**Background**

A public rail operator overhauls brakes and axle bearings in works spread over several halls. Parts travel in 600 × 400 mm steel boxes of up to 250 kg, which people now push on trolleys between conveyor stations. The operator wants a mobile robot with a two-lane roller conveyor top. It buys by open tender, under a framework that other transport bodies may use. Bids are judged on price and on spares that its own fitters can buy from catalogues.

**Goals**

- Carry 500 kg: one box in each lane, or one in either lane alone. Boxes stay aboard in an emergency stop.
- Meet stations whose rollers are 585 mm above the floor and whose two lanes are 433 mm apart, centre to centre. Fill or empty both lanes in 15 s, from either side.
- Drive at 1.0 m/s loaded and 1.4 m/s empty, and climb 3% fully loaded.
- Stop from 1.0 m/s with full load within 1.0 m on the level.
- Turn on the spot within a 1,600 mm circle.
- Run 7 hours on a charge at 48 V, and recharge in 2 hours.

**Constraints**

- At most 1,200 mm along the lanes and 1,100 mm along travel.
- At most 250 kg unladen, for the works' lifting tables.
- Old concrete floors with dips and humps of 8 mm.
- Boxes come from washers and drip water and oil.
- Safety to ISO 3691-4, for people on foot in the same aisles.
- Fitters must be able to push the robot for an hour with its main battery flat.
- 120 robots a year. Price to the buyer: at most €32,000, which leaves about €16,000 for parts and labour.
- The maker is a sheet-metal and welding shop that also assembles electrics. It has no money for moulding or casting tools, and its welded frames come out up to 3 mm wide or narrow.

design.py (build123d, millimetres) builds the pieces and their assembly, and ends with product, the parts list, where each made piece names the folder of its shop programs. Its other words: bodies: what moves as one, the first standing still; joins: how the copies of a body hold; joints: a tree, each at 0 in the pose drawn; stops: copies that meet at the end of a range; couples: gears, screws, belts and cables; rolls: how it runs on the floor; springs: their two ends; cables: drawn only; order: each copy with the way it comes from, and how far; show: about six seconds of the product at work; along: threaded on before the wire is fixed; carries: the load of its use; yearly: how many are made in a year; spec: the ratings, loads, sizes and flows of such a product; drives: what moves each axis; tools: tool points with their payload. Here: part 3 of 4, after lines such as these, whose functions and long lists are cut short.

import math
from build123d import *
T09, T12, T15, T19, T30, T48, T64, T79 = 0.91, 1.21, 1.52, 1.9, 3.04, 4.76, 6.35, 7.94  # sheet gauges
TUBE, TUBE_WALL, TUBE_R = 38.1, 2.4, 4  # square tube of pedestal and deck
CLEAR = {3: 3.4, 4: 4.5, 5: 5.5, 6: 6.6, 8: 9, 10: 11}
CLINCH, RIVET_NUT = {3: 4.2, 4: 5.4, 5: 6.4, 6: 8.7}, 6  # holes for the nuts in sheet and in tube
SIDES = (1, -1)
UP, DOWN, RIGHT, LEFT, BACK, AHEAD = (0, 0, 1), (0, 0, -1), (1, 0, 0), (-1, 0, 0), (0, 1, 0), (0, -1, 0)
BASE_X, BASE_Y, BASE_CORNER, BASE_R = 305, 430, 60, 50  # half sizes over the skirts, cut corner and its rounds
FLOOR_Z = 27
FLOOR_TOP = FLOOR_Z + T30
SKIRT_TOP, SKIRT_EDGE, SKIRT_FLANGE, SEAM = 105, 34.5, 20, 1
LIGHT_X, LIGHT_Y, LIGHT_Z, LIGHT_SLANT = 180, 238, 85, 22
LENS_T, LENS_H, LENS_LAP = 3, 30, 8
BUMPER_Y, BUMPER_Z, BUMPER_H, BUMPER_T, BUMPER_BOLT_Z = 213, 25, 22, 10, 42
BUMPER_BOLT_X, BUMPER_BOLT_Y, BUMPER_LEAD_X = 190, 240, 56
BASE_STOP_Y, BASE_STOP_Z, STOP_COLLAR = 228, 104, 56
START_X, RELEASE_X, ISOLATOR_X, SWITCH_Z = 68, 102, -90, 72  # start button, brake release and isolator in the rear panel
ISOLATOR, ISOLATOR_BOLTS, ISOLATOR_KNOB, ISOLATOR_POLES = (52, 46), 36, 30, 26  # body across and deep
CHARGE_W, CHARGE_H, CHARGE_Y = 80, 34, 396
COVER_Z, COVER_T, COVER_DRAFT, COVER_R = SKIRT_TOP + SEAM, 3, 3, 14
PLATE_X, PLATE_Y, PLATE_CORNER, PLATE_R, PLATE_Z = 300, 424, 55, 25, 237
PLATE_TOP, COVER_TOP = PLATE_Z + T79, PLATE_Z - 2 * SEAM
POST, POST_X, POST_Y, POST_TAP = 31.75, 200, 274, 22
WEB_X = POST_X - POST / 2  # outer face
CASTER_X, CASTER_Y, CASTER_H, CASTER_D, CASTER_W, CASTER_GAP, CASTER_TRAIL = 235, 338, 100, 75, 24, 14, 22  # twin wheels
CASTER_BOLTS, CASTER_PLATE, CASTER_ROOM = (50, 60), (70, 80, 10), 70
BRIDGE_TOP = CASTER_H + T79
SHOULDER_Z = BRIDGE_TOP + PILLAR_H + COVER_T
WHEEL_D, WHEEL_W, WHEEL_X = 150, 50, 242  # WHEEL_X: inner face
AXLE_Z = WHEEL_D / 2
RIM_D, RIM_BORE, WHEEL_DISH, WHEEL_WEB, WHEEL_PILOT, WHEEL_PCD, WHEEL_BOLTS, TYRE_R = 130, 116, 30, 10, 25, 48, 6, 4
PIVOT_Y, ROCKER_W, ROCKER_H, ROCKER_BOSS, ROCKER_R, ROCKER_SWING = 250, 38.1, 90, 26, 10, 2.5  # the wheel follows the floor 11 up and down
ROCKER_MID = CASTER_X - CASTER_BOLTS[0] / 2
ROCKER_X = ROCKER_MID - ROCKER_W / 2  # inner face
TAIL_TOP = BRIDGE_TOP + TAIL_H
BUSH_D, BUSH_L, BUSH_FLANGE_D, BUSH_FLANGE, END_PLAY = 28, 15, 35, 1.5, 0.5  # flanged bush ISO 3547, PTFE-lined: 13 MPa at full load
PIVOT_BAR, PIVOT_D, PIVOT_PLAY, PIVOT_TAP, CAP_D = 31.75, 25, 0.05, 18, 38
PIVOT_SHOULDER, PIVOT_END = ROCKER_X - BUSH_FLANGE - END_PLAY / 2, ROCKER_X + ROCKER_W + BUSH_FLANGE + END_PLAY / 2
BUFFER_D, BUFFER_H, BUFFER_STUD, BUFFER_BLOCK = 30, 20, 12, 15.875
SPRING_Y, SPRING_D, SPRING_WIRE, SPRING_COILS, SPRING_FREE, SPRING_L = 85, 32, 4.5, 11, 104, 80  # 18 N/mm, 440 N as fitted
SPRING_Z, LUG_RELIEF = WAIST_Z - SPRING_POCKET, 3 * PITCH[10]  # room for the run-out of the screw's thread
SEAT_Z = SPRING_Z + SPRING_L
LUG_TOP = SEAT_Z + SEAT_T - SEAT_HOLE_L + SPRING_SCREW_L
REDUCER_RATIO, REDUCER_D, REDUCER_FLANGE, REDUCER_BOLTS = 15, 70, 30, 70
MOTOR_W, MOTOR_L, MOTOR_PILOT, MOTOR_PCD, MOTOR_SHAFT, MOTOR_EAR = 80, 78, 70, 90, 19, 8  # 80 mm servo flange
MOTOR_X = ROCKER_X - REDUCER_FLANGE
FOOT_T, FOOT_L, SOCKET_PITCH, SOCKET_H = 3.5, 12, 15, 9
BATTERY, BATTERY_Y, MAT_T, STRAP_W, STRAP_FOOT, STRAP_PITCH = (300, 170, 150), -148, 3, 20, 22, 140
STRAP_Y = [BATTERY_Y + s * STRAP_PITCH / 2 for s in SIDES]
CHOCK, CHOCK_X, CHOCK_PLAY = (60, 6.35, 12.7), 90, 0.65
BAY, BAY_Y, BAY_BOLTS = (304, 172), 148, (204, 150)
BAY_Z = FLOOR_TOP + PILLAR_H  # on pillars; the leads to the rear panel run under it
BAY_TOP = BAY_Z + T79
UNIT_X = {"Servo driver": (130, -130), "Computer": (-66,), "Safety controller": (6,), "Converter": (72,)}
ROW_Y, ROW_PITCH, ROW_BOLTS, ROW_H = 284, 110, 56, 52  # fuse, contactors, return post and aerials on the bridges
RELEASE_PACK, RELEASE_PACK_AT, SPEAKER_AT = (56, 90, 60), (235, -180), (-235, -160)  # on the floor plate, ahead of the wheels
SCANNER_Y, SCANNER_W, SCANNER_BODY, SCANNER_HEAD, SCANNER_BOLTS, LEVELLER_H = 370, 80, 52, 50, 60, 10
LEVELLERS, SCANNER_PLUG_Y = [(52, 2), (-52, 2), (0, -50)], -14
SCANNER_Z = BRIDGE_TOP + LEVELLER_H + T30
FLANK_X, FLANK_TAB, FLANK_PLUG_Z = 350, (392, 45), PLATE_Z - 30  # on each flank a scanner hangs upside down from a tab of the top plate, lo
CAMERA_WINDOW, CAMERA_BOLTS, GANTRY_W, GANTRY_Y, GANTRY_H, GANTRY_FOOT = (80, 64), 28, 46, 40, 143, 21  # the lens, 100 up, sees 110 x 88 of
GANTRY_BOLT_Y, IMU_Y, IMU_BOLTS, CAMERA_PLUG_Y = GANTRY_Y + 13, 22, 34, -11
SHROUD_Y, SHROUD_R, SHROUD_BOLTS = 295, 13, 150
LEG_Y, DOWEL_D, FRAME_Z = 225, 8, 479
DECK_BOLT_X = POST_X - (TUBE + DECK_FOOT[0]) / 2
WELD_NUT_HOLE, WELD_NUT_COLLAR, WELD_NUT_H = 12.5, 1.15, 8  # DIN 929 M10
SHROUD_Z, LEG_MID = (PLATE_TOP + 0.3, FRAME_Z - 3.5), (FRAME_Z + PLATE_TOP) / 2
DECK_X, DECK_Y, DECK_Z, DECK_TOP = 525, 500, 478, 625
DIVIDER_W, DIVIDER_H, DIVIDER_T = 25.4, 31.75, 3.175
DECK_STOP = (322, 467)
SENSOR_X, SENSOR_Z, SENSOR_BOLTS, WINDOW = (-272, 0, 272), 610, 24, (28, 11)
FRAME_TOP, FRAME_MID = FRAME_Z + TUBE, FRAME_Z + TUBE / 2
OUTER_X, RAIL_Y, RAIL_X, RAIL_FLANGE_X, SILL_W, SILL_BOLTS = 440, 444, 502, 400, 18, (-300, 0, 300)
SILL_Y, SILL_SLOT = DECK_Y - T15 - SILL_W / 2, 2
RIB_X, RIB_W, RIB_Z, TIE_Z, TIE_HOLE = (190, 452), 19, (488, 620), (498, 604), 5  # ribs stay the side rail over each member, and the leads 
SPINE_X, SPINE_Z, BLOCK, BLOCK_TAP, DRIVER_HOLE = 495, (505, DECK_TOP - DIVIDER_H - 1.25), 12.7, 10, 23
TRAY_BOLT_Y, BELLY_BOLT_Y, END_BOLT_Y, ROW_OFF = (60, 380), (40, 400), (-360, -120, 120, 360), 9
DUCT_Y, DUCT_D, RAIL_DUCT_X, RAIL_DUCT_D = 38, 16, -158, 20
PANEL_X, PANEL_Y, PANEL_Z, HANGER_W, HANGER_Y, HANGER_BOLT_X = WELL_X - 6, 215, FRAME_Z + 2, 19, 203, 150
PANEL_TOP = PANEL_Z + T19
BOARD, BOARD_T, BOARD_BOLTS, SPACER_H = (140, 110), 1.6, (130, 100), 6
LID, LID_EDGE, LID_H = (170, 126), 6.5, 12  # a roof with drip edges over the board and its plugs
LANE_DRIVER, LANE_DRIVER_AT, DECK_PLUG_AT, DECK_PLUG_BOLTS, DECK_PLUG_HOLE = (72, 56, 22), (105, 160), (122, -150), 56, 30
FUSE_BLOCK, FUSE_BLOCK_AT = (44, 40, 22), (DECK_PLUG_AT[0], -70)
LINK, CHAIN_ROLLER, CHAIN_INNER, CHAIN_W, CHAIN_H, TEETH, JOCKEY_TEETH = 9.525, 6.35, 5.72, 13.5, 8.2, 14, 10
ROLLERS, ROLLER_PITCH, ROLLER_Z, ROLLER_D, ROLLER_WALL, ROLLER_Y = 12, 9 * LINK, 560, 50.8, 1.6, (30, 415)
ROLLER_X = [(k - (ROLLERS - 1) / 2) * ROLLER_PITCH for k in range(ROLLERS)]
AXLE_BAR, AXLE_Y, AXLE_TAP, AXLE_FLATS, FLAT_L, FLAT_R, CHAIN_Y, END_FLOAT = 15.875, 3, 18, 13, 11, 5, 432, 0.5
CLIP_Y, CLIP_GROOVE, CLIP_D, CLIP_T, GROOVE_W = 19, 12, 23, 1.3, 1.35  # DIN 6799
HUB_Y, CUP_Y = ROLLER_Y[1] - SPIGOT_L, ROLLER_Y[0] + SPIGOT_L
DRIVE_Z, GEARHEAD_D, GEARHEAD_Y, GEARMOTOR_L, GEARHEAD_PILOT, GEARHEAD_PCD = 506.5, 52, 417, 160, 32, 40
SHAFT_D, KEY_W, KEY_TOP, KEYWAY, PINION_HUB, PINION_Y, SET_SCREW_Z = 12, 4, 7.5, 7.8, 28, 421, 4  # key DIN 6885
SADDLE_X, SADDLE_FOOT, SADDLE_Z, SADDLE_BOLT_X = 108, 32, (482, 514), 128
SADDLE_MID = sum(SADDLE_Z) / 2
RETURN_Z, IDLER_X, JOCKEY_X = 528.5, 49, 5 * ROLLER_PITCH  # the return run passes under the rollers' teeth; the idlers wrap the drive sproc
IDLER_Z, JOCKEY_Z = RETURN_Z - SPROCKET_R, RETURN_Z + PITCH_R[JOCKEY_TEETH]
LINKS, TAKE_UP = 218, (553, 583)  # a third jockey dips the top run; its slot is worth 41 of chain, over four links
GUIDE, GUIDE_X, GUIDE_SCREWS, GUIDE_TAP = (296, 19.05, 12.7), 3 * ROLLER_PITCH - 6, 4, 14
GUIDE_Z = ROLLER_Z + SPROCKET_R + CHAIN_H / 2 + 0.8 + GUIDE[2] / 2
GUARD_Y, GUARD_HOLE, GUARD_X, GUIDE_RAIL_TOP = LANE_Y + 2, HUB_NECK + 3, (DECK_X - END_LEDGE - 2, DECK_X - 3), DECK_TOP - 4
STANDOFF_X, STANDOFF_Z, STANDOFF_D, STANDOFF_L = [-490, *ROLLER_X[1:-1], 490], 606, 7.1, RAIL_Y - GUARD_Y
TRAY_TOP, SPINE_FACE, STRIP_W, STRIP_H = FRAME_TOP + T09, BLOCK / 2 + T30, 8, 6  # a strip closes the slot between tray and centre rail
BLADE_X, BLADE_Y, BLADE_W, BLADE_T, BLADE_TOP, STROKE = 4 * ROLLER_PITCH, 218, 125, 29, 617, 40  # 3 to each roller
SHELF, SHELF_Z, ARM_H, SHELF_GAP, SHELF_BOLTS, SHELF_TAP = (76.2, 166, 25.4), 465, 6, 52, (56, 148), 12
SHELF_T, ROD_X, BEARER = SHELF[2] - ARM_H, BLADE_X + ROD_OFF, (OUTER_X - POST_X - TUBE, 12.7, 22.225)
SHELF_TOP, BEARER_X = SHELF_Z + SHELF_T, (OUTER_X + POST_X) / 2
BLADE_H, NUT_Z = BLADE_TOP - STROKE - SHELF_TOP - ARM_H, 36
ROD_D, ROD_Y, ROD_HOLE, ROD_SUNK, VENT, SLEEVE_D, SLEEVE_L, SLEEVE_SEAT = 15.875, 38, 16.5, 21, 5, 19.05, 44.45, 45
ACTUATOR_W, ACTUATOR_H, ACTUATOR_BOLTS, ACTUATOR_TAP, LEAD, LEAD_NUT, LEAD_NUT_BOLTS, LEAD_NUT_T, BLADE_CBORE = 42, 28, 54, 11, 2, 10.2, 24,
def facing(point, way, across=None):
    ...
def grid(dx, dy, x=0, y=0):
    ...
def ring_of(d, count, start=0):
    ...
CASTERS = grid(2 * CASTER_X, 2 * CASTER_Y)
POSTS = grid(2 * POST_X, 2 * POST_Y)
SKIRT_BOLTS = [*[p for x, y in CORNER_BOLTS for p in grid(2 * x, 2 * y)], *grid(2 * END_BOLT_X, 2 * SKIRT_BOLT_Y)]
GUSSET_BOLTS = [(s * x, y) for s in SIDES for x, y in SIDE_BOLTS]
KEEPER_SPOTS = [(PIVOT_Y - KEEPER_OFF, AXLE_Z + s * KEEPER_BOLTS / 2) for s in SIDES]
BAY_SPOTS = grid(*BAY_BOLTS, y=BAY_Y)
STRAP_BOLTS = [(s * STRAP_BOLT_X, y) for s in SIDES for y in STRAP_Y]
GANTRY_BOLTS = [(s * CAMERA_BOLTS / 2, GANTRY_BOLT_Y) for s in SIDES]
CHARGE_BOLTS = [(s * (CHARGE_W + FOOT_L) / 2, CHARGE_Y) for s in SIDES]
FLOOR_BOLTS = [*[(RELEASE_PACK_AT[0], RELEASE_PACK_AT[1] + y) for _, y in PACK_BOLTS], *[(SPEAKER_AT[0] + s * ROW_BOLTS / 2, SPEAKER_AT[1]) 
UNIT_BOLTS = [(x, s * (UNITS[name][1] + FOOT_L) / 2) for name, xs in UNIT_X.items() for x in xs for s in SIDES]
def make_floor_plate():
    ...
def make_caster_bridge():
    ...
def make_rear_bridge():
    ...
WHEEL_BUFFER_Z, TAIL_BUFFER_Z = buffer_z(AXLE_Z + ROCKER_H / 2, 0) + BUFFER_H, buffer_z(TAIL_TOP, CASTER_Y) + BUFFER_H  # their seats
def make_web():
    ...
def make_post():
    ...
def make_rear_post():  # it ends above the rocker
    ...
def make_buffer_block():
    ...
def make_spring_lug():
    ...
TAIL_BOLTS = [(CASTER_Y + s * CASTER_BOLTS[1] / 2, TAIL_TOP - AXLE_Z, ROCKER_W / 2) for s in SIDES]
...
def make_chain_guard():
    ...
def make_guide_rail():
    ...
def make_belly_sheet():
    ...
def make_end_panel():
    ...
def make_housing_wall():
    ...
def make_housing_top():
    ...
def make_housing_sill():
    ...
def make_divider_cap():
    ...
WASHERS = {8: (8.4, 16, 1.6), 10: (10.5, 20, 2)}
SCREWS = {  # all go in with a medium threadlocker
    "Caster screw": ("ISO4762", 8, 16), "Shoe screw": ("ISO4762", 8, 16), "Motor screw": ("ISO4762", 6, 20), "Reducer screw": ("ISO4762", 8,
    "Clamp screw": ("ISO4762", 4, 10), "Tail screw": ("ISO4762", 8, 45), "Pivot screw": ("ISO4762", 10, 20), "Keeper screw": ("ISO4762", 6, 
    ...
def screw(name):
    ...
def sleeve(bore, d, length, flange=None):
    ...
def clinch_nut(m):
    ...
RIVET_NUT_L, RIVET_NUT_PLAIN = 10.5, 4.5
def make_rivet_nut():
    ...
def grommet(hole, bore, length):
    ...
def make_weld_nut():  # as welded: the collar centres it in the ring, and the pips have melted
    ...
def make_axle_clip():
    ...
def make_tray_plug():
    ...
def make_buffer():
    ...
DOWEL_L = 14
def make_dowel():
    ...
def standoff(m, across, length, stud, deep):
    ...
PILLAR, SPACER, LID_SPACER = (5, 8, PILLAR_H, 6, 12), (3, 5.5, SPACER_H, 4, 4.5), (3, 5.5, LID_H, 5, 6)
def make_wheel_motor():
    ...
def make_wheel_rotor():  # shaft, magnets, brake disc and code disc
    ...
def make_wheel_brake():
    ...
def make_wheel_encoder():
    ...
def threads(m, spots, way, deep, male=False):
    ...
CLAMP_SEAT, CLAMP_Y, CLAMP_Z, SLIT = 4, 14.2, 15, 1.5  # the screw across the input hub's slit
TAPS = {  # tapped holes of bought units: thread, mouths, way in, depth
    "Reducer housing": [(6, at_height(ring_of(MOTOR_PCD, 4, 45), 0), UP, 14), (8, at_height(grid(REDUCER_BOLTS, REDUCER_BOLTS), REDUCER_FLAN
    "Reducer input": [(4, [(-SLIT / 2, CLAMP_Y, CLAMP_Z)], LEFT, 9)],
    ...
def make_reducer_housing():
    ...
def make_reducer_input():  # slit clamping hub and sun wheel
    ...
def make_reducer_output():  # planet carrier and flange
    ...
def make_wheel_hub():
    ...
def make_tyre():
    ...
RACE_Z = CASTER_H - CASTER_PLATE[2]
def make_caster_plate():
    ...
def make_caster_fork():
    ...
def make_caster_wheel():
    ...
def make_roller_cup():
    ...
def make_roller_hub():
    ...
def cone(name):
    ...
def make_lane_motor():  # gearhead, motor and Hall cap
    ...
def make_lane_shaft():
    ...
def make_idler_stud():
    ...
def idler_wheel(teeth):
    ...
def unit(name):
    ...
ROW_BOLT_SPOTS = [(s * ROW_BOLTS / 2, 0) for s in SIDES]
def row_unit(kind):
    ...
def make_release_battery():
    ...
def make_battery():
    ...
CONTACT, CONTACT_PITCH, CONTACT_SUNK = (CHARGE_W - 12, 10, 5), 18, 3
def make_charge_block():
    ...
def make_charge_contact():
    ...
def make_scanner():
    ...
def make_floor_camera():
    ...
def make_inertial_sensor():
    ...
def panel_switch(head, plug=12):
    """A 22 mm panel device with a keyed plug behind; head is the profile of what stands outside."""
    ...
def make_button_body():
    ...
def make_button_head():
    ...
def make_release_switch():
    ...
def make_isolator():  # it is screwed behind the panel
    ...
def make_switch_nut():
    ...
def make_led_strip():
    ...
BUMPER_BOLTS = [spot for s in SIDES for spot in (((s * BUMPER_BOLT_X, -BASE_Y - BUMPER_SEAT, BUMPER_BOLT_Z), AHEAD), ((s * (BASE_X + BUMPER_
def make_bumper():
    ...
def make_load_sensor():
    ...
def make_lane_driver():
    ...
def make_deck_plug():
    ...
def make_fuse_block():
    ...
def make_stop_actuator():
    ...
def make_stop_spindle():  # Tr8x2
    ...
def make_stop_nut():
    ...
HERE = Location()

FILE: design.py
ENDS = [HERE, Rot(0, 0, 180)]  # the rear end or lane, then the front one
FLIP = Rot(0, 180, 0)


def upright(spots, z, way=UP):
    return [facing((x, y, z), way, RIGHT) for x, y in spots]


def within(frames, places):
    return [f * p for f in frames for p in places]


def across(x, y, z, turn=0):
    """Local z along the rollers, toward the side rail."""
    return facing((x, y, z), BACK, RIGHT) * Rot(0, 0, turn)


def outward(x, y=0, z=AXLE_Z):
    """On the right and on the left, local z pointing out."""
    return [facing((s * x, y, z), (s, 0, 0), (0, s, 0)) for s in SIDES]


def sideways(x, t, z=0):
    """A flat piece from x to x + t, and its twin on the other side."""
    return [facing((start, 0, z), RIGHT, BACK) for start in (x, -x - t)]


def by_side(right, left):
    return [p for pair in zip(right, left) for p in pair]


DRIVES, WHEELS = outward(MOTOR_X), outward(WHEEL_X)
FRONT_CASTERS, REAR_CASTERS = CASTERS[1::2], CASTERS[::2]
BUFFERS = [*upright([(s * POST_X, 0) for s in SIDES], WHEEL_BUFFER_Z), *upright([(s * POST_X, CASTER_Y) for s in SIDES], TAIL_BUFFER_Z)]
SPRINGS = [Pos(s * ROCKER_MID, SPRING_Y, 0) * turn for s, turn in zip(SIDES, ENDS)]
ROLLER_AXES = within(ENDS, [across(x, 0, ROLLER_Z) for x in ROLLER_X])
HUBS = within(ENDS, [across(x, HUB_Y, ROLLER_Z, WHEEL_TURNS[math.copysign(ROLLER_X[-1], x), ROLLER_Z]) for x in ROLLER_X])
CUPS = within(ROLLER_AXES, [Pos(0, 0, CUP_Y) * FLIP])
PINIONS = within(ENDS, [across(0, PINION_Y, DRIVE_Z, WHEEL_TURNS[0, DRIVE_Z])])
IDLERS, JOCKEYS = [within(ENDS, [across(x, CHAIN_Y, z, WHEEL_TURNS[x, z]) for x, z in spots])
                   for spots in ([(s * IDLER_X, IDLER_Z) for s in SIDES], [*[(s * JOCKEY_X, JOCKEY_Z) for s in SIDES], (0, TAKE_UP_Z)])]
STOPS = within(ENDS, [Pos(s * ROD_X, BLADE_Y, SHELF_TOP) * Rot(0, 0, 90 - 90 * s) for s in SIDES])
BLADES = within(STOPS, [facing((-ROD_Z, 0, ARM_H + STROKE), RIGHT, BACK)])
BLADE_SPOTS = [(0, s * ROD_Y) for s in SIDES]
BUTTONS = [*within(ENDS, upright([DECK_STOP], DECK_TOP)), *outward(BASE_X, BASE_STOP_Y, BASE_STOP_Z)]
SWITCHES, ISOLATOR_AT = [across(x, BASE_Y, SWITCH_Z) for x in (START_X, RELEASE_X)], across(ISOLATOR_X, BASE_Y - T15, SWITCH_Z)
LIGHTS = [Pos(0, 0, SKIRT_TOP - LENS_H / 2) * turn for turn in (HERE, FLIP)]
SCANNERS = within(ENDS, [Pos(0, SCANNER_Y, SCANNER_Z)])
FLANKS = [facing((s * FLANK_X, 0, PLATE_Z), DOWN, (0, s, 0)) for s in SIDES]
ROW = within(ENDS, [Pos(k * ROW_PITCH, ROW_Y, BRIDGE_TOP) for k in (-1, 0, 1)])
GANTRY_TOP, BOARD_Z = FLOOR_TOP + GANTRY_H, PANEL_TOP + SPACER_H
RAIL_FACE, LID_Z = RAIL_Y + T30, BOARD_Z + BOARD_T + LID_H
PANEL = ENDS[1:]  # the deck plug hangs over the electrical plate, out of the battery's way
LEGS = [Pos(s * POST_X, e * LEG_Y, LEG_MID) * Rot(0, 0, 90 - 90 * s) for e in SIDES for s in SIDES]
RING_FACES = [*upright(POSTS, PLATE_TOP + T48), *upright(DECK_BOLTS, FRAME_Z + T79)]

AT = {
    "Floor plate": [Pos(0, 0, FLOOR_Z)], "Caster bridge": ENDS[1:], "Rear bridge": ENDS[:1], "Web": sideways(WEB_X - T64, T64),
    "Post": upright(POSTS[1::2], PLATE_Z), "Rear post": upright(POSTS[::2], PLATE_Z), "Buffer block": BUFFERS, "Buffer": BUFFERS,
    "Rocker spring": within(SPRINGS, [Pos(0, 0, SPRING_Z)]), "Spring seat": within(SPRINGS, [Pos(0, 0, SEAT_Z)]), **dict.fromkeys(("Spring lug", "Spring screw"), within(SPRINGS, [Pos(0, 0, LUG_TOP)])),
    "Caster plate": upright(CASTERS, 0), "Caster fork": upright(CASTERS, 0),
    "Caster wheel": [facing((x + s * CASTER_GAP / 2, y + CASTER_TRAIL, CASTER_D / 2), (s, 0, 0)) for x, y in CASTERS for s in SIDES],
    "Caster screw": within(upright(FRONT_CASTERS, BRIDGE_TOP), upright(grid(*CASTER_BOLTS), 0)), "Caster shoe": upright(REAR_CASTERS, CASTER_H),
    "Shoe screw": upright([(s * (ROCKER_MID + CASTER_BOLTS[0]), y) for s in SIDES for y, _, _ in TAIL_BOLTS], BRIDGE_TOP),
    "Tail screw": upright([(s * ROCKER_MID, y) for s in SIDES for y, _, _ in TAIL_BOLTS], TAIL_TOP),
    "Rocker": sideways(ROCKER_X, ROCKER_W, AXLE_Z),
    "Rocker bush": by_side(outward(ROCKER_X, PIVOT_Y), [p * FLIP for p in outward(ROCKER_X + ROCKER_W, PIVOT_Y)]),
    "Pivot shaft": [facing((0, PIVOT_Y, AXLE_Z), RIGHT, AHEAD)], "Pivot cap": outward(PIVOT_END, PIVOT_Y), "Pivot screw": outward(PIVOT_END + T48, PIVOT_Y),
    "Pivot keeper": [facing((WEB_X - 2 * T64, PIVOT_Y, AXLE_Z), RIGHT, AHEAD)], "Keeper screw": [facing((WEB_X - 2 * T64, y, z), LEFT) for y, z in KEEPER_SPOTS],
    **dict.fromkeys(("Wheel motor", "Wheel rotor", "Wheel brake", "Wheel encoder", "Reducer housing", "Reducer input", "Reducer output"), DRIVES),
    "Clamp screw": within(DRIVES, [facing((CLAMP_SEAT, CLAMP_Y, CLAMP_Z), RIGHT)]),
    "Motor screw": within(DRIVES, upright(ring_of(MOTOR_PCD, 4, 45), -MOTOR_EAR, DOWN)),
    "Reducer screw": within(DRIVES, upright(grid(REDUCER_BOLTS, REDUCER_BOLTS), REDUCER_FLANGE + ROCKER_W)),
    "Wheel hub": WHEELS, "Tyre": WHEELS, "Wheel screw": within(WHEELS, upright(ring_of(WHEEL_PCD, WHEEL_BOLTS), WHEEL_DISH + WHEEL_WEB)),
    "Battery chock": [Pos(x, y, FLOOR_TOP + CHOCK[2] / 2) for x, y in grid(2 * CHOCK_X, BATTERY[1] + CHOCK[1] + 2 * CHOCK_PLAY, y=BATTERY_Y)],

    "Battery mat": [Pos(0, BATTERY_Y, FLOOR_TOP)], "Battery": [Pos(0, BATTERY_Y, FLOOR_TOP + MAT_T)],
    "Battery strap": [Pos(0, y, FLOOR_TOP) for y in STRAP_Y], "Strap screw": upright(STRAP_BOLTS, FLOOR_TOP + T19),
    "Bay pillar": upright(BAY_SPOTS, FLOOR_TOP), "Electrical plate": [Pos(0, BAY_Y, BAY_Z)], "Bay screw": upright(BAY_SPOTS, BAY_TOP),
    **{name: [Pos(x, BAY_Y, BAY_TOP) for x in xs] for name, xs in UNIT_X.items()},
    "Unit screw": upright([(x, y + BAY_Y) for x, y in UNIT_BOLTS], BAY_TOP + FOOT_T),
    "Contactor": ROW[:2], "Return post": ROW[2:3], "Aerial": ROW[3::2], "Fuse": ROW[4:5], "Row screw": within(ROW, upright(ROW_BOLT_SPOTS, FOOT_T)),
    "Release battery": upright([RELEASE_PACK_AT], FLOOR_TOP), "Speaker": upright([SPEAKER_AT], FLOOR_TOP), "Floor screw": upright(FLOOR_BOLTS, FLOOR_TOP + FOOT_T),
    "Charge block": [Pos(0, CHARGE_Y, FLOOR_TOP)], "Charge contact": [across(0, BASE_Y - CONTACT_SUNK, SWITCH_Z + s * CONTACT_PITCH / 2) for s in SIDES], "Charger screw": upright(CHARGE_BOLTS, FLOOR_TOP + FOOT_T),
    "Camera bracket": [Pos(0, 0, FLOOR_TOP)], "Bracket screw": upright(GANTRY_BOLTS, FLOOR_TOP + T30), "Floor camera": [Pos(0, 0, GANTRY_TOP - T30)],
    "Camera screw": upright([(s * CAMERA_BOLTS / 2, 0) for s in SIDES], GANTRY_TOP), "Inertial sensor": [Pos(0, IMU_Y, GANTRY_TOP)],
    "Gyro screw": upright([(s * IMU_BOLTS / 2, IMU_Y) for s in SIDES], GANTRY_TOP + 3),
    "Scanner": [*SCANNERS, *FLANKS], "Flank screw": upright(FLANK_BOLTS, PLATE_TOP), "Scanner plate": within(SCANNERS, [Pos(0, 0, -T30)]), "Scanner screw": within(SCANNERS, upright(grid(SCANNER_BOLTS, SCANNER_BOLTS), -T30, DOWN)),
    "Levelling bush": within(SCANNERS, upright(LEVELLERS, BRIDGE_TOP - SCANNER_Z)), "Levelling screw": within(SCANNERS, upright(LEVELLERS, 0)),
    **dict.fromkeys(("Front right skirt", "Front left skirt", "Rear right skirt", "Rear left skirt", "Front panel"), [HERE]),
    "Rear panel": ENDS[1:], "Side panel": ENDS, "Skirt screw": upright(SKIRT_BOLTS, FLOOR_TOP + T15), "Side screw": upright(GUSSET_BOLTS, FLOOR_TOP + T30),
    "Light lens": LIGHTS, "LED strip": [Pos(0, 0, (LENS_H + LIGHT_Z - SKIRT_TOP) / 2) * p for p in LIGHTS],
    "Bumper": ENDS, "Bumper screw": within(ENDS, [facing(*spot) for spot in BUMPER_BOLTS]),
    "Button body": BUTTONS, "Button head": BUTTONS, "Start button": SWITCHES[:1], "Release switch": SWITCHES[1:],
    "Isolator": [ISOLATOR_AT], "Isolator screw": within([ISOLATOR_AT], upright(grid(ISOLATOR_BOLTS, ISOLATOR_BOLTS), T15)),
    "Switch nut": within(BUTTONS + SWITCHES, [Pos(0, 0, -T15) * FLIP]),
    "Cover pillar": upright(PILLARS, BRIDGE_TOP), "Right cover": [Pos(0, 0, COVER_Z)], "Left cover": [Pos(0, 0, COVER_Z)], "Cover screw": upright(PILLARS, SHOULDER_Z),
    "Top plate": [Pos(0, 0, PLATE_Z)], "Dowel": [*upright(DOWELS, PLATE_Z), *upright(DECK_DOWELS, FRAME_Z + T79 - DOWEL_L)],
    "Pedestal ring": [Pos(0, 0, PLATE_TOP), Pos(0, 0, FRAME_Z - T48)], "Pedestal leg": LEGS, "Weld nut": upright(DECK_BOLTS, FRAME_Z - T48, DOWN), "Ring washer": RING_FACES,
    "Post screw": within(RING_FACES[:4], [Pos(0, 0, WASHERS[10][2])]), "Deck screw": within(RING_FACES[4:], [Pos(0, 0, WASHERS[10][2])]),
    "Shroud": within(ENDS, [Pos(0, 0, LEG_MID)]), "Shroud screw": within(LEGS, [facing((TUBE / 2 + T12, 0, s * SHROUD_BOLTS / 2), RIGHT) for s in SIDES]),
    "Inner member": within(ENDS, [Pos(POST_X, 0, FRAME_MID)]), "Outer member": within(ENDS, [Pos(OUTER_X, 0, FRAME_MID)]), "Deck foot": within(ENDS, [Pos(s * DECK_BOLT_X, 0, FRAME_Z) for s in SIDES]),
    "Divider post": [Pos(x, 0, DECK_TOP - DIVIDER_T) for x in MEMBER_X], "Centre rail": within(ENDS, [facing((0, -BLOCK / 2, 0), AHEAD, RIGHT)]), "Side rail": ENDS,
    "Rail rib": within(ENDS, [facing((s * x - T48 / 2, RAIL_FACE, 0), RIGHT, BACK) for x in RIB_X for s in SIDES]),
    "Stop bearer": within(STOPS, [Pos(BEARER_X - ROD_X, s * SHELF_BOLTS[1] / 2, ARM_H) for s in SIDES]), "Stop shelf": STOPS, "Shelf screw": within(STOPS, upright(grid(*SHELF_BOLTS), -SHELF_T, DOWN)),
    "Panel hanger": within(ENDS, [Pos(0, HANGER_Y, PANEL_TOP)]), "Deck panel": within(PANEL, [Pos(0, 0, PANEL_Z)]), "Hanger screw": upright(HANGER_BOLTS, PANEL_Z, DOWN),
    "Member grommet": within(ENDS, [facing((POST_X - TUBE / 2, s * DUCT_Y, FRAME_MID), RIGHT) for s in SIDES]), "Rail grommet": within(ENDS, [across(RAIL_DUCT_X, RAIL_Y, DRIVE_Z)]),
    "Board spacer": upright(grid(*BOARD_BOLTS), PANEL_TOP), "Deck board": within(PANEL, [Pos(0, 0, BOARD_Z)]),
    "Lid spacer": upright(grid(*BOARD_BOLTS), BOARD_Z + BOARD_T), "Board lid": [Pos(0, 0, LID_Z)], "Board screw": upright(grid(*BOARD_BOLTS), LID_Z + T09),
    "Lane driver": within(ENDS, [Pos(*LANE_DRIVER_AT, PANEL_TOP)]), "Deck plug": within(PANEL, [Pos(*DECK_PLUG_AT, PANEL_TOP)]), "Fuse block": within(PANEL, [Pos(*FUSE_BLOCK_AT, PANEL_TOP)]),
    "Panel screw": within(PANEL, upright(LANE_DRIVER_BOLTS + PLUG_BOLTS, PANEL_TOP + FOOT_T)),
    "Motor saddle": ENDS, "Saddle screw": within(ENDS, [across(s * SADDLE_BOLT_X, RAIL_FACE, SADDLE_MID) for s in SIDES]),
    "Lane motor": within(ENDS, [across(0, GEARHEAD_Y, DRIVE_Z)]), "Lane shaft": within(PINIONS, [Pos(0, 0, GEARHEAD_Y - PINION_Y)]),
    "Gearhead screw": within(ENDS, [across(x, GEARHEAD_Y + T30, DRIVE_Z + z) for x, z in ring_of(GEARHEAD_PCD, 4, 45)]),
    "Drive sprocket": PINIONS, "Set screw": within(PINIONS, [facing((KEY_TOP + SCREWS["Set screw"][2], 0, SET_SCREW_Z), RIGHT)]),
    "Idler stud": IDLERS, "Idler wheel": IDLERS, "Jockey stud": JOCKEYS, "Jockey wheel": JOCKEYS,
    "Idler washer": within(IDLERS + JOCKEYS, [Pos(0, 0, RAIL_FACE - CHAIN_Y)]), "Idler screw": within(IDLERS + JOCKEYS, [Pos(0, 0, RAIL_FACE - CHAIN_Y + WASHERS[8][2])]),
    "Chain": within(ENDS, [facing((0, CHAIN_Y, 0), AHEAD, RIGHT)]), "Chain guide": within(ENDS, [Pos(s * GUIDE_X, RAIL_Y, GUIDE_Z) for s in SIDES]),
    "Guide screw": within(ENDS, [across(x, RAIL_FACE, z) for x, z in GUIDE_SPOTS]),
    "Roller axle": within(ROLLER_AXES, [Pos(0, 0, AXLE_Y)]), "Roller tube": within(ROLLER_AXES, [Pos(0, 0, ROLLER_Y[0])]), "Roller hub": HUBS, "Hub cone": HUBS, "Roller cup": CUPS, "Cup cone": CUPS,
    "Axle screw": within(ROLLER_AXES, [Pos(0, 0, RAIL_FACE)]), "Axle clip": within(ROLLER_AXES, [Pos(0, 0, CLIP_Y - CLIP_T)]),
    "Stop actuator": STOPS, "Stop spindle": STOPS, "Stop nut": within(STOPS, [Pos(0, 0, STROKE + NUT_Z) * Rot(0, 0, 90)]),
    "Actuator screw": within(STOPS, upright([(s * ACTUATOR_BOLTS / 2, 0) for s in SIDES], FOOT_T)),
    "Guide rod": within(STOPS, upright(BLADE_SPOTS, ARM_H - ROD_SUNK)),
    "Stop blade": BLADES, "Blade pad": BLADES, "Blade bush": within(STOPS, upright(BLADE_SPOTS, ARM_H + STROKE + SLEEVE_SEAT - SLEEVE_L)),
    "Blade screw": within(STOPS, upright([(0, s * LEAD_NUT_BOLTS / 2) for s in SIDES], ARM_H + STROKE + BLADE_H - BLADE_CBORE)),
    "Tray": within(ENDS, [Pos(0, 0, FRAME_TOP)]), "Chain guard": ENDS, "Tray screw": within(ENDS, [Pos(x, y, TRAY_TOP + T12 * (y == TRAY_BOLT_Y[1])) for x, y in TRAY_BOLTS]),
    "Drip strip": within(ENDS, [Pos(0, SPINE_FACE, FRAME_TOP)]), "Tray plug": upright(DECK_BOLTS, TRAY_TOP),
    "Guide rail": ENDS, "Rail screw": within(ENDS, [across(x, RAIL_FACE, z) for x, z in STANDOFF_SPOTS]),
    "Belly sheet": within(ENDS, [Pos(0, 0, FRAME_Z - T09)]), "Belly screw": within(ENDS, upright(BELLY_BOLTS, FRAME_Z - T09, DOWN)),
    "End panel": ENDS, "End screw": within(ENDS, upright([(OUTER_X + ROW_OFF, y) for y in END_BOLT_Y], FRAME_Z - T15, DOWN)),
    "Load sensor": within(ENDS, [Pos(x, RAIL_Y, SENSOR_Z) for x in SENSOR_X]),
    "Sensor screw": within(ENDS, [across(x + s * SENSOR_BOLTS / 2, RAIL_FACE, SENSOR_Z) for x in SENSOR_X for s in SIDES]),
    "Housing wall": within(ENDS, [Pos(0, 0, DECK_Z)]), "Housing top": within(ENDS, [Pos(0, 0, DECK_TOP)]), "Housing sill": within(ENDS, [Pos(0, SILL_Y, DECK_Z + T30)]),
    "Sill screw": within(ENDS, upright([(x, SILL_Y) for x in SILL_BOLTS], DECK_Z, DOWN)),
    "Divider cap": [Pos(0, 0, DECK_TOP)], "Divider screw": upright([(x, 0) for x in MEMBER_X], DECK_TOP)}
NUT_HOSTS = {}


def fit_nuts(name, host, frames, places):
    """The same nuts in each copy of a host; frames has one entry a copy."""
    for n, frame in enumerate(frames, 1):
        for place in places:
            AT.setdefault(name, []).append(frame * place)
            NUT_HOSTS[f"{name}-{len(AT[name])}"] = f"{host}-{n}"


fit_nuts("Clinch nut M5", "Floor plate", [HERE], upright(STRAP_BOLTS + GUSSET_BOLTS, FLOOR_Z, DOWN))
fit_nuts("Clinch nut M4", "Floor plate", [HERE], upright(GANTRY_BOLTS + CHARGE_BOLTS + FLOOR_BOLTS, FLOOR_Z, DOWN))
for skirt, sx, sy in (("Front right skirt", 1, -1), ("Front left skirt", -1, -1), ("Rear right skirt", 1, 1), ("Rear left skirt", -1, 1)):
    fit_nuts("Clinch nut M3", skirt, [HERE], [facing((sx * BUMPER_BOLT_X, sy * (BASE_Y - T15), BUMPER_BOLT_Z), (0, -sy, 0)), facing((sx * (BASE_X - T15), sy * BUMPER_BOLT_Y, BUMPER_BOLT_Z), (-sx, 0, 0))])
fit_nuts("Clinch nut M4", "Deck panel", PANEL, upright(LANE_DRIVER_BOLTS + PLUG_BOLTS, PANEL_Z, DOWN))
fit_nuts("Clinch nut M3", "Deck panel", PANEL, upright(grid(*BOARD_BOLTS), PANEL_Z, DOWN))
fit_nuts("Clinch nut M5", "Housing sill", AT["Housing sill"], upright([(x, 0) for x in SILL_BOLTS], T30))
fit_nuts("Clinch nut M6", "Motor saddle", ENDS, [facing((s * SADDLE_BOLT_X, RAIL_Y - T30, SADDLE_MID), AHEAD) for s in SIDES])
fit_nuts("Rail standoff", "Guide rail", ENDS, [across(x, GUARD_Y, z) for x, z in STANDOFF_SPOTS])
fit_nuts("Rivet nut", "Pedestal leg", LEGS, [facing((TUBE / 2, 0, s * SHROUD_BOLTS / 2), RIGHT) for s in SIDES])
for member, spots in (("Inner member", INNER_NUTS), ("Outer member", OUTER_NUTS)):
    fit_nuts("Rivet nut", member, AT[member], [facing(spot, UP if spot[2] > 0 else DOWN) for spot in spots])


def placed(name, piece=None):
    piece = piece or screw(name)
    return [place * piece for place in AT[name]]


if __name__ == "__main__":
    assembly = Compound(children=[
        *placed("Floor plate", make_floor_plate()),  # Floor plate
        *placed("Caster bridge", make_caster_bridge()),  # Caster bridge
        *placed("Rear bridge", make_rear_bridge()),  # Rear bridge
        *placed("Web", make_web()),  # Web
        *placed("Post", make_post()),  # Post
        *placed("Rear post", make_rear_post()),  # Rear post
        *placed("Buffer block", make_buffer_block()),  # Buffer block
        *placed("Buffer", make_buffer()),  # Buffer
        *placed("Spring lug", make_spring_lug()),  # Spring lug
        *placed("Rocker spring", make_rocker_spring()),  # Rocker spring
        *placed("Spring seat", make_spring_seat()),  # Spring seat
        *placed("Spring screw"),  # Spring screw
        *placed("Caster plate", make_caster_plate()),  # Caster plate
        *placed("Caster fork", make_caster_fork()),  # Caster fork
        *placed("Caster wheel", make_caster_wheel()),  # Caster wheel
        *placed("Caster screw"),  # Caster screw
        *placed("Caster shoe", make_caster_shoe()),  # Caster shoe
        *placed("Shoe screw"),  # Shoe screw
        *placed("Rocker", make_rocker()),  # Rocker
        *placed("Rocker bush", sleeve(PIVOT_D, BUSH_D + 0.05, BUSH_L, (BUSH_FLANGE_D, BUSH_FLANGE))),  # Rocker bush
        *placed("Pivot shaft", make_pivot_shaft()),  # Pivot shaft
        *placed("Pivot keeper", make_pivot_keeper()),  # Pivot keeper
        *placed("Keeper screw"),  # Keeper screw
        *placed("Pivot cap", make_pivot_cap()),  # Pivot cap
        *placed("Pivot screw"),  # Pivot screw
        *placed("Tail screw"),  # Tail screw
        *placed("Wheel motor", make_wheel_motor()),  # Wheel motor
        *placed("Wheel rotor", make_wheel_rotor()),  # Wheel rotor
        *placed("Wheel brake", make_wheel_brake()),  # Wheel brake
        *placed("Wheel encoder", make_wheel_encoder()),  # Wheel encoder
        *placed("Reducer housing", make_reducer_housing()),  # Reducer housing
        *placed("Reducer input", make_reducer_input()),  # Reducer input
        *placed("Reducer output", make_reducer_output()),  # Reducer output
        *placed("Clamp screw"),  # Clamp screw
        *placed("Motor screw"),  # Motor screw
        *placed("Reducer screw"),  # Reducer screw
        *placed("Wheel hub", make_wheel_hub()),  # Wheel hub
        *placed("Tyre", make_tyre()),  # Tyre
        *placed("Wheel screw"),  # Wheel screw
        *placed("Battery chock", make_battery_chock()),  # Battery chock
        *placed("Battery mat", make_battery_mat()),  # Battery mat
        *placed("Battery", make_battery()),  # Battery
        *placed("Battery strap", make_battery_strap()),  # Battery strap
        *placed("Strap screw"),  # Strap screw
        *placed("Bay pillar", standoff(*PILLAR)),  # Bay pillar
        *placed("Electrical plate", make_electrical_plate()),  # Electrical plate
        *placed("Bay screw"),  # Bay screw
        *placed("Servo driver", unit("Servo driver")),  # Servo driver
        *placed("Computer", unit("Computer")),  # Computer
        *placed("Safety controller", unit("Safety controller")),  # Safety controller
        *placed("Converter", unit("Converter")),  # Converter
        *placed("Unit screw"),  # Unit screw
        *placed("Fuse", row_unit("fuse")),  # Fuse
        *placed("Contactor", row_unit("contactor")),  # Contactor
        *placed("Return post", row_unit("return post")),  # Return post
        *placed("Aerial", row_unit("aerial")),  # Aerial
        *placed("Speaker", row_unit("speaker")),  # Speaker
        *placed("Row screw"),  # Row screw
        *placed("Release battery", make_release_battery()),  # Release battery
        *placed("Floor screw"),  # Floor screw
        *placed("Charge block", make_charge_block()),  # Charge block
        *placed("Charge contact", make_charge_contact()),  # Charge contact
        *placed("Charger screw"),  # Charger screw
        *placed("Camera bracket", make_camera_bracket()),  # Camera bracket
        *placed("Bracket screw"),  # Bracket screw
        *placed("Floor camera", make_floor_camera()),  # Floor camera
        *placed("Camera screw"),  # Camera screw
        *placed("Inertial sensor", make_inertial_sensor()),  # Inertial sensor
        *placed("Gyro screw"),  # Gyro screw
        *placed("Scanner", make_scanner()),  # Scanner
        *placed("Scanner plate", make_scanner_plate()),  # Scanner plate
        *placed("Scanner screw"),  # Scanner screw
        *placed("Flank screw"),  # Flank screw
        *placed("Levelling bush", sleeve(CLEAR[5], 14, LEVELLER_H)),  # Levelling bush
        *placed("Levelling screw"),  # Levelling screw
        *placed("Front right skirt", make_front_right_skirt()),  # Front right skirt
        *placed("Front left skirt", make_front_left_skirt()),  # Front left skirt
        *placed("Rear right skirt", make_rear_right_skirt()),  # Rear right skirt
        *placed("Rear left skirt", make_rear_left_skirt()),  # Rear left skirt
        *placed("Front panel", make_front_panel()),  # Front panel
        *placed("Rear panel", make_rear_panel()),  # Rear panel
        *placed("Side panel", make_side_panel()),  # Side panel
        *placed("Skirt screw"),  # Skirt screw
        *placed("Side screw"),  # Side screw
        *placed("Light lens", make_light_lens()),  # Light lens
        *placed("LED strip", make_led_strip()),  # LED strip
        *placed("Bumper", make_bumper()),  # Bumper
        *placed("Bumper screw"),  # Bumper screw
        *placed("Button body", make_button_body()),  # Button body
        *placed("Button head", make_button_head()),  # Button head
        *placed("Start button", panel_switch([(29, 0), (29, 5), (22, 5), (22, 7)])),  # Start button
        *placed("Isolator", make_isolator()),  # Isolator
        *placed("Isolator screw"),  # Isolator screw
        *placed("Release switch", make_release_switch()),  # Release switch
        *placed("Switch nut", make_switch_nut()),  # Switch nut
        *placed("Cover pillar", standoff(*PILLAR)),  # Cover pillar
        *placed("Right cover", make_right_cover()),  # Right cover
        *placed("Left cover", make_left_cover()),  # Left cover
        *placed("Cover screw"),  # Cover screw
        *placed("Top plate", make_top_plate()),  # Top plate
        *placed("Dowel", make_dowel()),  # Dowel
        *placed("Pedestal ring", make_pedestal_ring()),  # Pedestal ring
        *placed("Pedestal leg", make_pedestal_leg()),  # Pedestal leg
        *placed("Weld nut", make_weld_nut()),  # Weld nut
        *placed("Ring washer", sleeve(*WASHERS[10])),  # Ring washer
        *placed("Post screw"),  # Post screw
        *placed("Deck screw"),  # Deck screw
        *placed("Shroud", make_shroud()),  # Shroud
        *placed("Shroud screw"),  # Shroud screw
        *placed("Inner member", make_inner_member()),  # Inner member
        *placed("Outer member", make_outer_member()),  # Outer member
        *placed("Deck foot", make_deck_foot()),  # Deck foot
        *placed("Divider post", make_divider_post()),  # Divider post
        *placed("Centre rail", make_centre_rail()),  # Centre rail
        *placed("Side rail", make_side_rail()),  # Side rail
        *placed("Rail rib", make_rail_rib()),  # Rail rib
        *placed("Stop bearer", make_stop_bearer()),  # Stop bearer
        *placed("Stop shelf", make_stop_shelf()),  # Stop shelf
        *placed("Shelf screw"),  # Shelf screw
        *placed("Panel hanger", make_panel_hanger()),  # Panel hanger
        *placed("Deck panel", make_deck_panel()),  # Deck panel
        *placed("Hanger screw"),  # Hanger screw
        *placed("Member grommet", grommet(DUCT_D, DUCT_D - 5, TUBE)),  # Member grommet
        *placed("Rail grommet", grommet(RAIL_DUCT_D, RAIL_DUCT_D - 5, 5)),  # Rail grommet
        *placed("Board spacer", standoff(*SPACER)),  # Board spacer
        *placed("Deck board", make_deck_board()),  # Deck board
        *placed("Lid spacer", standoff(*LID_SPACER)),  # Lid spacer
        *placed("Board lid", make_board_lid()),  # Board lid
        *placed("Board screw"),  # Board screw
        *placed("Lane driver", make_lane_driver()),  # Lane driver
        *placed("Deck plug", make_deck_plug()),  # Deck plug
        *placed("Fuse block", make_fuse_block()),  # Fuse block
        *placed("Panel screw"),  # Panel screw
        *placed("Motor saddle", make_motor_saddle()),  # Motor saddle
        *placed("Saddle screw"),  # Saddle screw
        *placed("Lane motor", make_lane_motor()),  # Lane motor
        *placed("Lane shaft", make_lane_shaft()),  # Lane shaft
        *placed("Gearhead screw"),  # Gearhead screw
        *placed("Drive sprocket", make_drive_sprocket()),  # Drive sprocket
        *placed("Set screw"),  # Set screw
        *placed("Idler stud", make_idler_stud()),  # Idler stud
        *placed("Idler wheel", idler_wheel(TEETH)),  # Idler wheel
        *placed("Jockey stud", make_idler_stud()),  # Jockey stud
        *placed("Jockey wheel", idler_wheel(JOCKEY_TEETH)),  # Jockey wheel
        *placed("Idler washer", sleeve(*WASHERS[8])),  # Idler washer
        *placed("Idler screw"),  # Idler screw
        *placed("Chain", make_chain()),  # Chain
        *placed("Chain guide", make_chain_guide()),  # Chain guide
        *placed("Guide screw"),  # Guide screw
        *placed("Roller axle", make_roller_axle()),  # Roller axle
        *placed("Roller hub", make_roller_hub()),  # Roller hub
        *placed("Hub cone", cone("Hub cone")),  # Hub cone
        *placed("Roller tube", make_roller_tube()),  # Roller tube
        *placed("Roller cup", make_roller_cup()),  # Roller cup
        *placed("Cup cone", cone("Cup cone")),  # Cup cone
        *placed("Axle screw"),  # Axle screw
        *placed("Axle clip", make_axle_clip()),  # Axle clip
        *placed("Stop actuator", make_stop_actuator()),  # Stop actuator
        *placed("Stop spindle", make_stop_spindle()),  # Stop spindle
        *placed("Stop nut", make_stop_nut()),  # Stop nut
        *placed("Actuator screw"),  # Actuator screw
        *placed("Guide rod", make_guide_rod()),  # Guide rod
        *placed("Stop blade", make_stop_blade()),  # Stop blade
        *placed("Blade pad", make_blade_pad()),  # Blade pad
        *placed("Blade bush", sleeve(ROD_D + 0.1, SLEEVE_D + 0.05, SLEEVE_L)),  # Blade bush
        *placed("Blade screw"),  # Blade screw
        *placed("Tray", make_tray()),  # Tray
        *placed("Chain guard", make_chain_guard()),  # Chain guard
        *placed("Tray screw"),  # Tray screw
        *placed("Drip strip", make_drip_strip()),  # Drip strip
        *placed("Tray plug", make_tray_plug()),  # Tray plug
        *placed("Guide rail", make_guide_rail()),  # Guide rail
        *placed("Rail standoff", sleeve(5, STANDOFF_D, STANDOFF_L)),  # Rail standoff
        *placed("Rail screw"),  # Rail screw
        *placed("Belly sheet", make_belly_sheet()),  # Belly sheet
        *placed("Belly screw"),  # Belly screw
        *placed("End panel", make_end_panel()),  # End panel
        *placed("End screw"),  # End screw
        *placed("Load sensor", make_load_sensor()),  # Load sensor
        *placed("Sensor screw"),  # Sensor screw
        *placed("Housing wall", make_housing_wall()),  # Housing wall
        *placed("Housing top", make_housing_top()),  # Housing top
        *placed("Housing sill", make_housing_sill()),  # Housing sill
        *placed("Sill screw"),  # Sill screw
        *placed("Divider cap", make_divider_cap()),  # Divider cap
        *placed("Divider screw"),  # Divider screw
        *placed("Clinch nut M5", clinch_nut(5)),  # Clinch nut M5
        *placed("Clinch nut M4", clinch_nut(4)),  # Clinch nut M4
        *placed("Clinch nut M3", clinch_nut(3)),  # Clinch nut M3
        *placed("Clinch nut M6", clinch_nut(6)),  # Clinch nut M6
        *placed("Rivet nut", make_rivet_nut()),  # Rivet nut
    ])

# ---- Pieces
WHITE, GREY, DARK, BLACK = "#eeeeec paint", "#b4b5b4 paint", "#3a3b3c paint", "black plastic"
S235, DC01 = "mild steel S235", "steel DC01"
MADE = [
    (S235, DARK, ("Floor plate", "Caster bridge", "Rear bridge", "Web", "Post", "Rear post", "Buffer block", "Spring lug", "Battery chock", "Pedestal ring", "Pedestal leg", "Inner member", "Outer member", "Deck foot",
                  "Divider post", "Centre rail", "Side rail", "Rail rib", "Stop bearer", "Panel hanger")),
    (S235, WHITE, ("Side panel",)), (S235, "#262728 paint", ("Guide rail",)), (DC01, "zinc steel", ("Board lid",)),
    (S235, "zinc steel", ("Caster shoe", "Pivot keeper", "Pivot cap", "Battery strap", "Camera bracket", "Scanner plate", "Motor saddle", "Deck panel")),
    (DC01, WHITE, ("Front right skirt", "Front left skirt", "Rear right skirt", "Rear left skirt", "Front panel", "Rear panel", "End panel", "Housing wall", "Housing top", "Housing sill", "Belly sheet")),
    (DC01, GREY, ("Shroud",)), (DC01, "#262728 paint", ("Tray", "Chain guard")),
    ("aluminium 6061-T6", "aluminium", ("Rocker", "Stop blade", "Stop shelf")), ("foam", "#d6d4cc rubber", ("Blade pad",)),
    ("aluminium 5052-H32", "aluminium", ("Electrical plate",)), ("aluminium 5052-H32", "#c4c5c3 paint", ("Top plate",)), ("aluminium 6063-T6", WHITE, ("Divider cap",)),
    ("steel C45", "blackened steel", ("Pivot shaft", "Drive sprocket")), ("free-cutting steel 11SMnPb30", "zinc steel", ("Roller axle", "Spring seat")),
    ("stainless steel 304", "polished stainless steel", ("Roller tube",)), ("hardened shaft steel", "steel", ("Guide rod",)),
    ("spring steel", "blackened steel", ("Rocker spring",)), ("rubber NBR", "black rubber", ("Battery mat",)),
    ("ABS", "#1c1c1e plastic", ("Right cover", "Left cover")), ("acrylic", "#3fb0ea plastic", ("Light lens",)), ("HDPE", BLACK, ("Chain guide",)), ("FR4", "green", ("Deck board",))]

SERVO = "servo motor 48 V 500 W 1.6 N m 3000 rpm, 80 flange, with spring-applied 24 V brake 1.3 N m and 1000-line safety encoder with two outputs"
REDUCER = "planetary wheel reducer 15:1, 70 N m, flange output on two sealed bearings"
CASTER, WHEEL = "twin-wheel swivel castor 75 x 2 x 24, urethane, 400 kg", "drive wheel 150 x 50, 450 kg, urethane bonded to an iron hub and ground"
HUB, CUP = "conveyor roller sprocket head 06B 14 teeth, hardened, with sealed ball bearing, tube bore 48, axle 5/8", "conveyor roller bearing housing with sealed ball bearing, tube bore 48, axle 5/8"
GEARMOTOR = "brushless DC motor 24 V 120 W with 30:1 gearhead, 8 N m at 100 rpm"
ACTUATOR = "lead screw actuator 24 V 12 W, Tr8x2 self-locking, 80 N, stroke 40, two end switches"
IDLER, JOCKEY = [f"idler sprocket 06B {teeth} teeth, ball bearing, on an M8 stud" for teeth in (TEETH, JOCKEY_TEETH)]
BUTTON, CHARGER = "emergency stop button 22 mm, mushroom 40, two NC contacts 24 V", "charging brush plate 60 V 35 A"
BOUGHT = {  # what is ordered, material, finish, grams
    "Wheel motor": (SERVO, "aluminium", "black paint", 1500), "Wheel rotor": (SERVO, "steel", "steel", 700), "Wheel brake": (SERVO, "steel", "zinc steel", 550), "Wheel encoder": (SERVO, "ABS", BLACK, 90),
    "Reducer housing": (REDUCER, "steel", "steel", 1500), "Reducer input": (REDUCER, "steel", "steel", 150), "Reducer output": (REDUCER, "steel", "steel", 1100),
    "Caster plate": (CASTER, "steel", "zinc steel", 490), "Caster fork": (CASTER, "steel", "zinc steel", 540), "Caster wheel": (CASTER, "TPU", "#8a2d22 plastic", 270),
    "Wheel hub": (WHEEL, "cast iron", "cast iron", 1650), "Tyre": (WHEEL, "TPU", "#c9c9c4 plastic", 260),
    "Roller hub": (HUB, "steel", "blackened steel", 215), "Hub cone": (HUB, "steel", "steel", 60), "Roller cup": (CUP, "PA6", BLACK, 55), "Cup cone": (CUP, "steel", "steel", 50),
    "Rocker bush": ("flanged PTFE-lined bronze bush ISO 3547, 25 x 28 x 16.5", "bronze", "bronze", 22),
    "Buffer": ("rubber buffer 30 x 20 with an M8 stud, 70 Shore A", "rubber", "black rubber", 28), "Levelling bush": ("rubber spacer bush 5.5 x 14 x 12, squeezed to 10", "rubber", "black rubber", 2),
    "Battery": ("battery pack LiFePO4 48 V 30 Ah, 60 A, with protection board, two-pole power plug, switched charge port, thermistor, CAN and two handles", "steel", "#2b4f86 paint", 16000),
    "Servo driver": ("servo driver 48 V 15 A, peak 45 A, CAN, two-channel safe torque off, braking resistor", "aluminium", "black paint", 550), "Computer": ("fanless navigation computer 24 V 25 W, Wi-Fi, Ethernet, CAN, I/O", "aluminium", "aluminium", 1100),
    "Safety controller": ("safety controller 24 V 5 W, two channels, PL d, with speed monitor and outputs of 4 A", "PC", "#e8c21a plastic", 520), "Converter": ("DC-DC converter 48 V to 24 V 30 A, fused outputs", "aluminium", "aluminium", 1000),
    "Fuse": ("MIDI fuse holder with bolt-down fuse 70 V 60 A, two M5 studs", "PA6", BLACK, 60), "Contactor": ("sealed DC contactor 48 V 100 A, two M6 studs, coil 24 V", "PA6", "#d8d8d2 plastic", 200),
    "Return post": ("insulated power post 60 V 150 A, M8 stud", "PA6", BLACK, 60), "Release battery": ("NiMH backup pack 24 V 2 Ah with trickle charger and fuse", "ABS", BLACK, 620),
    "Aerial": ("Wi-Fi antenna 2.4 and 5 GHz", "ABS", BLACK, 45), "Speaker": ("speaker 8 ohm 3 W", "ABS", BLACK, 70),
    "Charge block": (CHARGER, "PA6", BLACK, 180), "Charge contact": (CHARGER, "copper", "copper", 18),
    "Floor camera": ("floor code camera 24 V 4 W with ring light, Ethernet", "aluminium", "black paint", 170), "Inertial sensor": ("inertial sensor 5 V, six axes", "aluminium", "#c0281e paint", 15),
    "Scanner": ("safety laser scanner 24 V 4 W, 270 degrees, Ethernet", "PC", "#101012 plastic", 450),
    "LED strip": ("LED strip blue 24 V 2 W, self-adhesive", "silicone", "#7fd0ff plastic", 6), "Bumper": ("safety edge 22 x 10, EPDM on a carrier, 24 V contact, bent to order", "rubber", "#38383a rubber", 380),
    "Button body": (BUTTON, "PA6", "#ecd04a plastic", 45), "Button head": (BUTTON, "PA6", "#b5281e plastic", 12), "Start button": ("push button 22 mm 24 V, start and reset", "PA6", "#2f9a4a plastic", 25),
    "Isolator": ("rotary battery isolator 60 V 100 A, four-screw front, two M8 studs", "PA6", "#b5281e plastic", 230),
    "Release switch": ("rotary selector switch 22 mm 24 V 3 A, two positions, four changeover contacts", "PA6", BLACK, 45), "Switch nut": ("panel nut M22x1", "brass", "nickel", 6),
    **dict.fromkeys(("Cover pillar", "Bay pillar"), ("hexagon standoff M5 x 70, male-female", "steel", "zinc steel", 28)), "Board spacer": ("hexagon standoff M3 x 6, male-female", "brass", "brass", 1),
    "Lid spacer": ("hexagon standoff M3 x 12, male-female", "brass", "brass", 2), "Tray plug": ("blanking grommet 23", "rubber", "black rubber", 3),
    "Drip strip": ("butyl rubber strip 8 x 6, self-adhesive", "rubber", "black rubber", 60),
    "Member grommet": ("split cable grommet sleeve 16 x 38", "rubber", "black rubber", 5), "Rail grommet": ("split cable grommet 20", "rubber", "black rubber", 2),
    "Rivet nut": ("rivet nut M4, reduced head, grip 0.5 to 3", "steel", "zinc steel", 1.2), "Weld nut": ("weld nut DIN 929 M10", "steel", DARK, 11),
    "Lane driver": ("brushless motor driver 24 V 8 A, peak 15 A, CAN, two-channel safe torque off", "aluminium", "black paint", 160), "Deck plug": ("keyed bulkhead connector with plug, 2 x 40 A and 16 x 5 A", "PA6", "#6b6e70 plastic", 110),
    "Fuse block": ("fuse block 32 V with blade fuses 10 A, 10 A and 3 A", "PA6", BLACK, 60),
    "Jockey stud": (JOCKEY, "steel", "zinc steel", 25), "Jockey wheel": (JOCKEY, "steel", "blackened steel", 30),
    "Lane motor": (GEARMOTOR, "steel", "black paint", 1450), "Lane shaft": (GEARMOTOR, "steel", "steel", 90), "Idler stud": (IDLER, "steel", "zinc steel", 25), "Idler wheel": (IDLER, "steel", "blackened steel", 70),
    "Chain": (f"roller chain ISO 606 06B-1, {LINKS} links", "steel", "blackened steel", 860),
    "Stop actuator": (ACTUATOR, "steel", "black paint", 190), "Stop spindle": (ACTUATOR, "steel", "steel", 60), "Stop nut": (ACTUATOR, "brass", "brass", 16),
    "Blade bush": ("PTFE-lined bronze bush 5/8 x 3/4 x 1 3/4", "bronze", "bronze", 30), "Load sensor": ("photoelectric sensor 24 V, background suppression at 380 mm, NPN", "PC", "#18181a plastic", 20)}
STANDARD = {"Axle clip": f"DIN6799 {CLIP_GROOVE}", "Rail standoff": f"STANDOFF M5x{STANDOFF_L}",
            "Ring washer": "ISO7089 M10", "Idler washer": "ISO7089 M8", "Dowel": f"ISO2338 {DOWEL_D}x{DOWEL_L}", **{f"Clinch nut M{m}": f"CLINCH M{m}" for m in CLINCH},
            **{name: "%s M%dx%d" % size for name, size in SCREWS.items()}}
THREADS = {**{name: [t for row in rows for t in threads(*row)] for name, rows in TAPS.items()},
           **{name: threads(m, [(0, 0, 0)], DOWN, stud, True) + threads(m, [(0, 0, length)], DOWN, deep) for name, (m, _, length, stud, deep) in (("Cover pillar", PILLAR), ("Bay pillar", PILLAR), ("Board spacer", SPACER), ("Lid spacer", LID_SPACER))},
           **dict.fromkeys(("Button body", "Start button", "Release switch"), threads(22, [(0, 0, 0)], DOWN, 13, True)), "Switch nut": threads(22, [(0, 0, 0)], UP, 5),
           "Rivet nut": threads(4, [(0, 0, -RIVET_NUT_PLAIN)], DOWN, RIVET_NUT_L - RIVET_NUT_PLAIN),
           "Buffer": threads(8, [(0, 0, 0)], UP, BUFFER_STUD, True), "Weld nut": threads(10, [(0, 0, -WELD_NUT_COLLAR)], UP, WELD_NUT_H)}
PIECES = {**{name: {"folder": name.lower().replace(" ", "_"), "material": material, "finish": finish} for material, finish, names in MADE for name in names},
          **{name: dict(zip(("bought", "material", "finish", "grams"), row)) for name, row in BOUGHT.items()}, **{name: {"bought": size} for name, size in STANDARD.items()}}
for name, listed in THREADS.items():
    PIECES[name]["threads"] = listed
for name in ("Cover screw", "Bumper screw", "Tray screw"):
    PIECES[name]["finish"] = "blackened steel"


def every(*names):
    return [f"{name}-{k + 1}" for name in names for k in range(len(AT[name]))]


def share(k, parts, *names):
    """The copies that belong to the k-th of so many like groups."""
    return [c for name in names for n in [len(AT[name]) // parts] for c in every(name)[k * n:k * n + n]]


def point(place, local=(0, 0, 0)):
    return [round(v, 3) for v in (place * Pos(*local)).position]


def way_of(place, local=UP):
    return [round(a - b, 3) + 0 for a, b in zip(point(place, local), point(place))]


def against(way):
    return [-v + 0 for v in way]


# ---- Bodies, joints and drives
SIDE_NAMES, LANE_NAMES = ("right", "left"), ("rear", "front")
STOP_NAMES = ("rear right stop", "rear left stop", "front left stop", "front right stop")
BODIES, JOINTS, COUPLES, DRIVE_LIST, STOP_LIST, SPRING_LIST, ROLLING = {"frame": []}, [], [], [], [], [], []


def moving(name, copies, on, at, axis, kind="hinge", **more):
    BODIES[name] = copies
    JOINTS.append({"name": name, "type": kind, "on": on, "moves": name, "at": list(at), "axis": list(axis), **more})


for k, (side, s) in enumerate(zip(SIDE_NAMES, SIDES)):
    n, rocker, wheel, rotor = k + 1, f"{side} rocker", f"{side} wheel", f"{side} rotor"
    moving(rocker, [*share(k, 2, "Rocker", "Rocker bush", "Wheel motor", "Wheel brake", "Wheel encoder", "Reducer housing", "Motor screw", "Reducer screw", "Caster shoe", "Shoe screw", "Tail screw"), f"Caster plate-{2 * k + 1}"],
           "frame", (s * ROCKER_MID, PIVOT_Y, AXLE_Z), RIGHT, range=[-ROCKER_SWING, ROCKER_SWING])  # it rocks over bumps and dips in the floor
    moving(wheel, share(k, 2, "Reducer output", "Wheel hub", "Tyre", "Wheel screw"), rocker, (s * (WHEEL_X + WHEEL_DISH), 0, AXLE_Z), RIGHT)
    moving(rotor, share(k, 2, "Wheel rotor", "Reducer input", "Clamp screw"), rocker, (s * MOTOR_X, 0, AXLE_Z), RIGHT)
    COUPLES.append({"follows": rotor, "drive": wheel, "ratio": REDUCER_RATIO, "between": [f"Reducer input-{n}", f"Reducer output-{n}"], "unit": True})
    DRIVE_LIST.append({"joint": wheel, "by": [f"Wheel motor-{n}", f"Wheel rotor-{n}"], "rated": 21.5, "peak": 64, "speed": 1200, "brake": True})  # 1.6 N m x 15 x 0.9; 1.57 m/s ahead, held to 0.3 astern; loaded, 3% and 0.3 m/s2 ask 20
    STOP_LIST += [{"joint": rocker, "at": end * ROCKER_SWING, "between": [f"Rocker-{n}", f"Buffer-{n + 1 + end}"]} for end in SIDES]
    SPRING_LIST.append({"copy": f"Rocker spring-{n}", "from": [rocker, point(SPRINGS[k], (0, 0, SPRING_Z))], "to": ["frame", point(SPRINGS[k], (0, 0, SEAT_Z))]})
    ROLLING.append([wheel, f"Tyre-{n}"])
for n, (x, y) in enumerate(CASTERS, 1):
    moving(f"caster swivel {n}", [f"Caster fork-{n}"], f"{SIDE_NAMES[x < 0]} rocker" if y > 0 else "frame", (x, y, RACE_Z), UP)
    for j in (2 * n - 1, 2 * n):
        moving(f"caster wheel {j}", [f"Caster wheel-{j}"], f"caster swivel {n}", point(AT["Caster wheel"][j - 1], (0, 0, CASTER_W / 2)), RIGHT)
        ROLLING.append([f"caster wheel {j}", f"Caster wheel-{j}"])
for k, side in enumerate(LANE_NAMES):
    n, lane = k + 1, f"{side} lane"
    moving(lane, share(k, 2, "Lane shaft", "Drive sprocket", "Set screw"), "frame", point(PINIONS[k]), BACK)
    DRIVE_LIST.append({"joint": lane, "by": [f"Lane motor-{n}", f"Lane shaft-{n}"], "rated": 8, "peak": 16, "speed": 600})  # 0.27 m/s
    for j in range(k * ROLLERS, n * ROLLERS):
        moving(f"roller {j + 1}", share(j, 2 * ROLLERS, "Roller tube", "Roller hub", "Roller cup"), "frame", point(ROLLER_AXES[j], (0, 0, BLADE_Y)), BACK)
        COUPLES.append({"follows": f"roller {j + 1}", "drive": lane, "between": [f"Roller hub-{j + 1}", f"Drive sprocket-{n}"], "belt": f"Chain-{n}"})
    for copy in share(k, 2, "Idler wheel", "Jockey wheel"):
        name, _, j = copy.rpartition("-")
        at, joint = point(AT[name][int(j) - 1]), f"{name.split()[0].lower()} {j}"
        moving(joint, [copy], "frame", at, BACK)
        COUPLES.append({"follows": joint, "drive": lane, "between": [copy, f"Drive sprocket-{n}"], "belt": f"Chain-{n}", "crossed": abs(at[0]) <= IDLER_X})  # those run on the chain's back; nothing crosses
for k, stop in enumerate(STOP_NAMES):
    n = k + 1
    moving(stop, share(k, 4, "Stop blade", "Blade pad", "Blade bush", "Blade screw", "Stop nut"), "frame", point(STOPS[k], (0, 0, STROKE)), UP, "slide", range=[-STROKE, 0])
    moving(f"{stop} spindle", [f"Stop spindle-{n}"], "frame", point(STOPS[k]), UP)
    COUPLES.append({"follows": f"{stop} spindle", "drive": stop, "ratio": -360 / LEAD, "between": [f"Stop spindle-{n}", f"Stop nut-{n}"], "unit": True})
    DRIVE_LIST.append({"joint": stop, "by": [f"Stop actuator-{n}", f"Stop spindle-{n}"], "rated": 80, "peak": 120, "speed": STROKE, "brake": True})
    STOP_LIST += [{"joint": stop, "at": -STROKE, "between": [f"Stop blade-{n}", f"Stop shelf-{n}"]}, {"joint": stop, "at": 0, "between": [f"Stop nut-{n}", f"Stop spindle-{n}"]}]


# ---- Joins: MIG fillets on the frames, TIG on the housings
def pairs(how, a, b, which):
    return [[f"{a}-{i}", f"{b}-{j}", how] for i, j in which]


def each(how, a, b, per=1):
    """Every copy of a to the copy of b that it belongs to; per copies of a share one."""
    return pairs(how, a, b, [(k + 1, k // per + 1) for k in range(len(AT[a]))])


CROSSED, BY_SIDE = [(1, 1), (1, 2), (2, 1), (2, 2)], [(1, 1), (2, 2), (3, 2), (4, 1)]
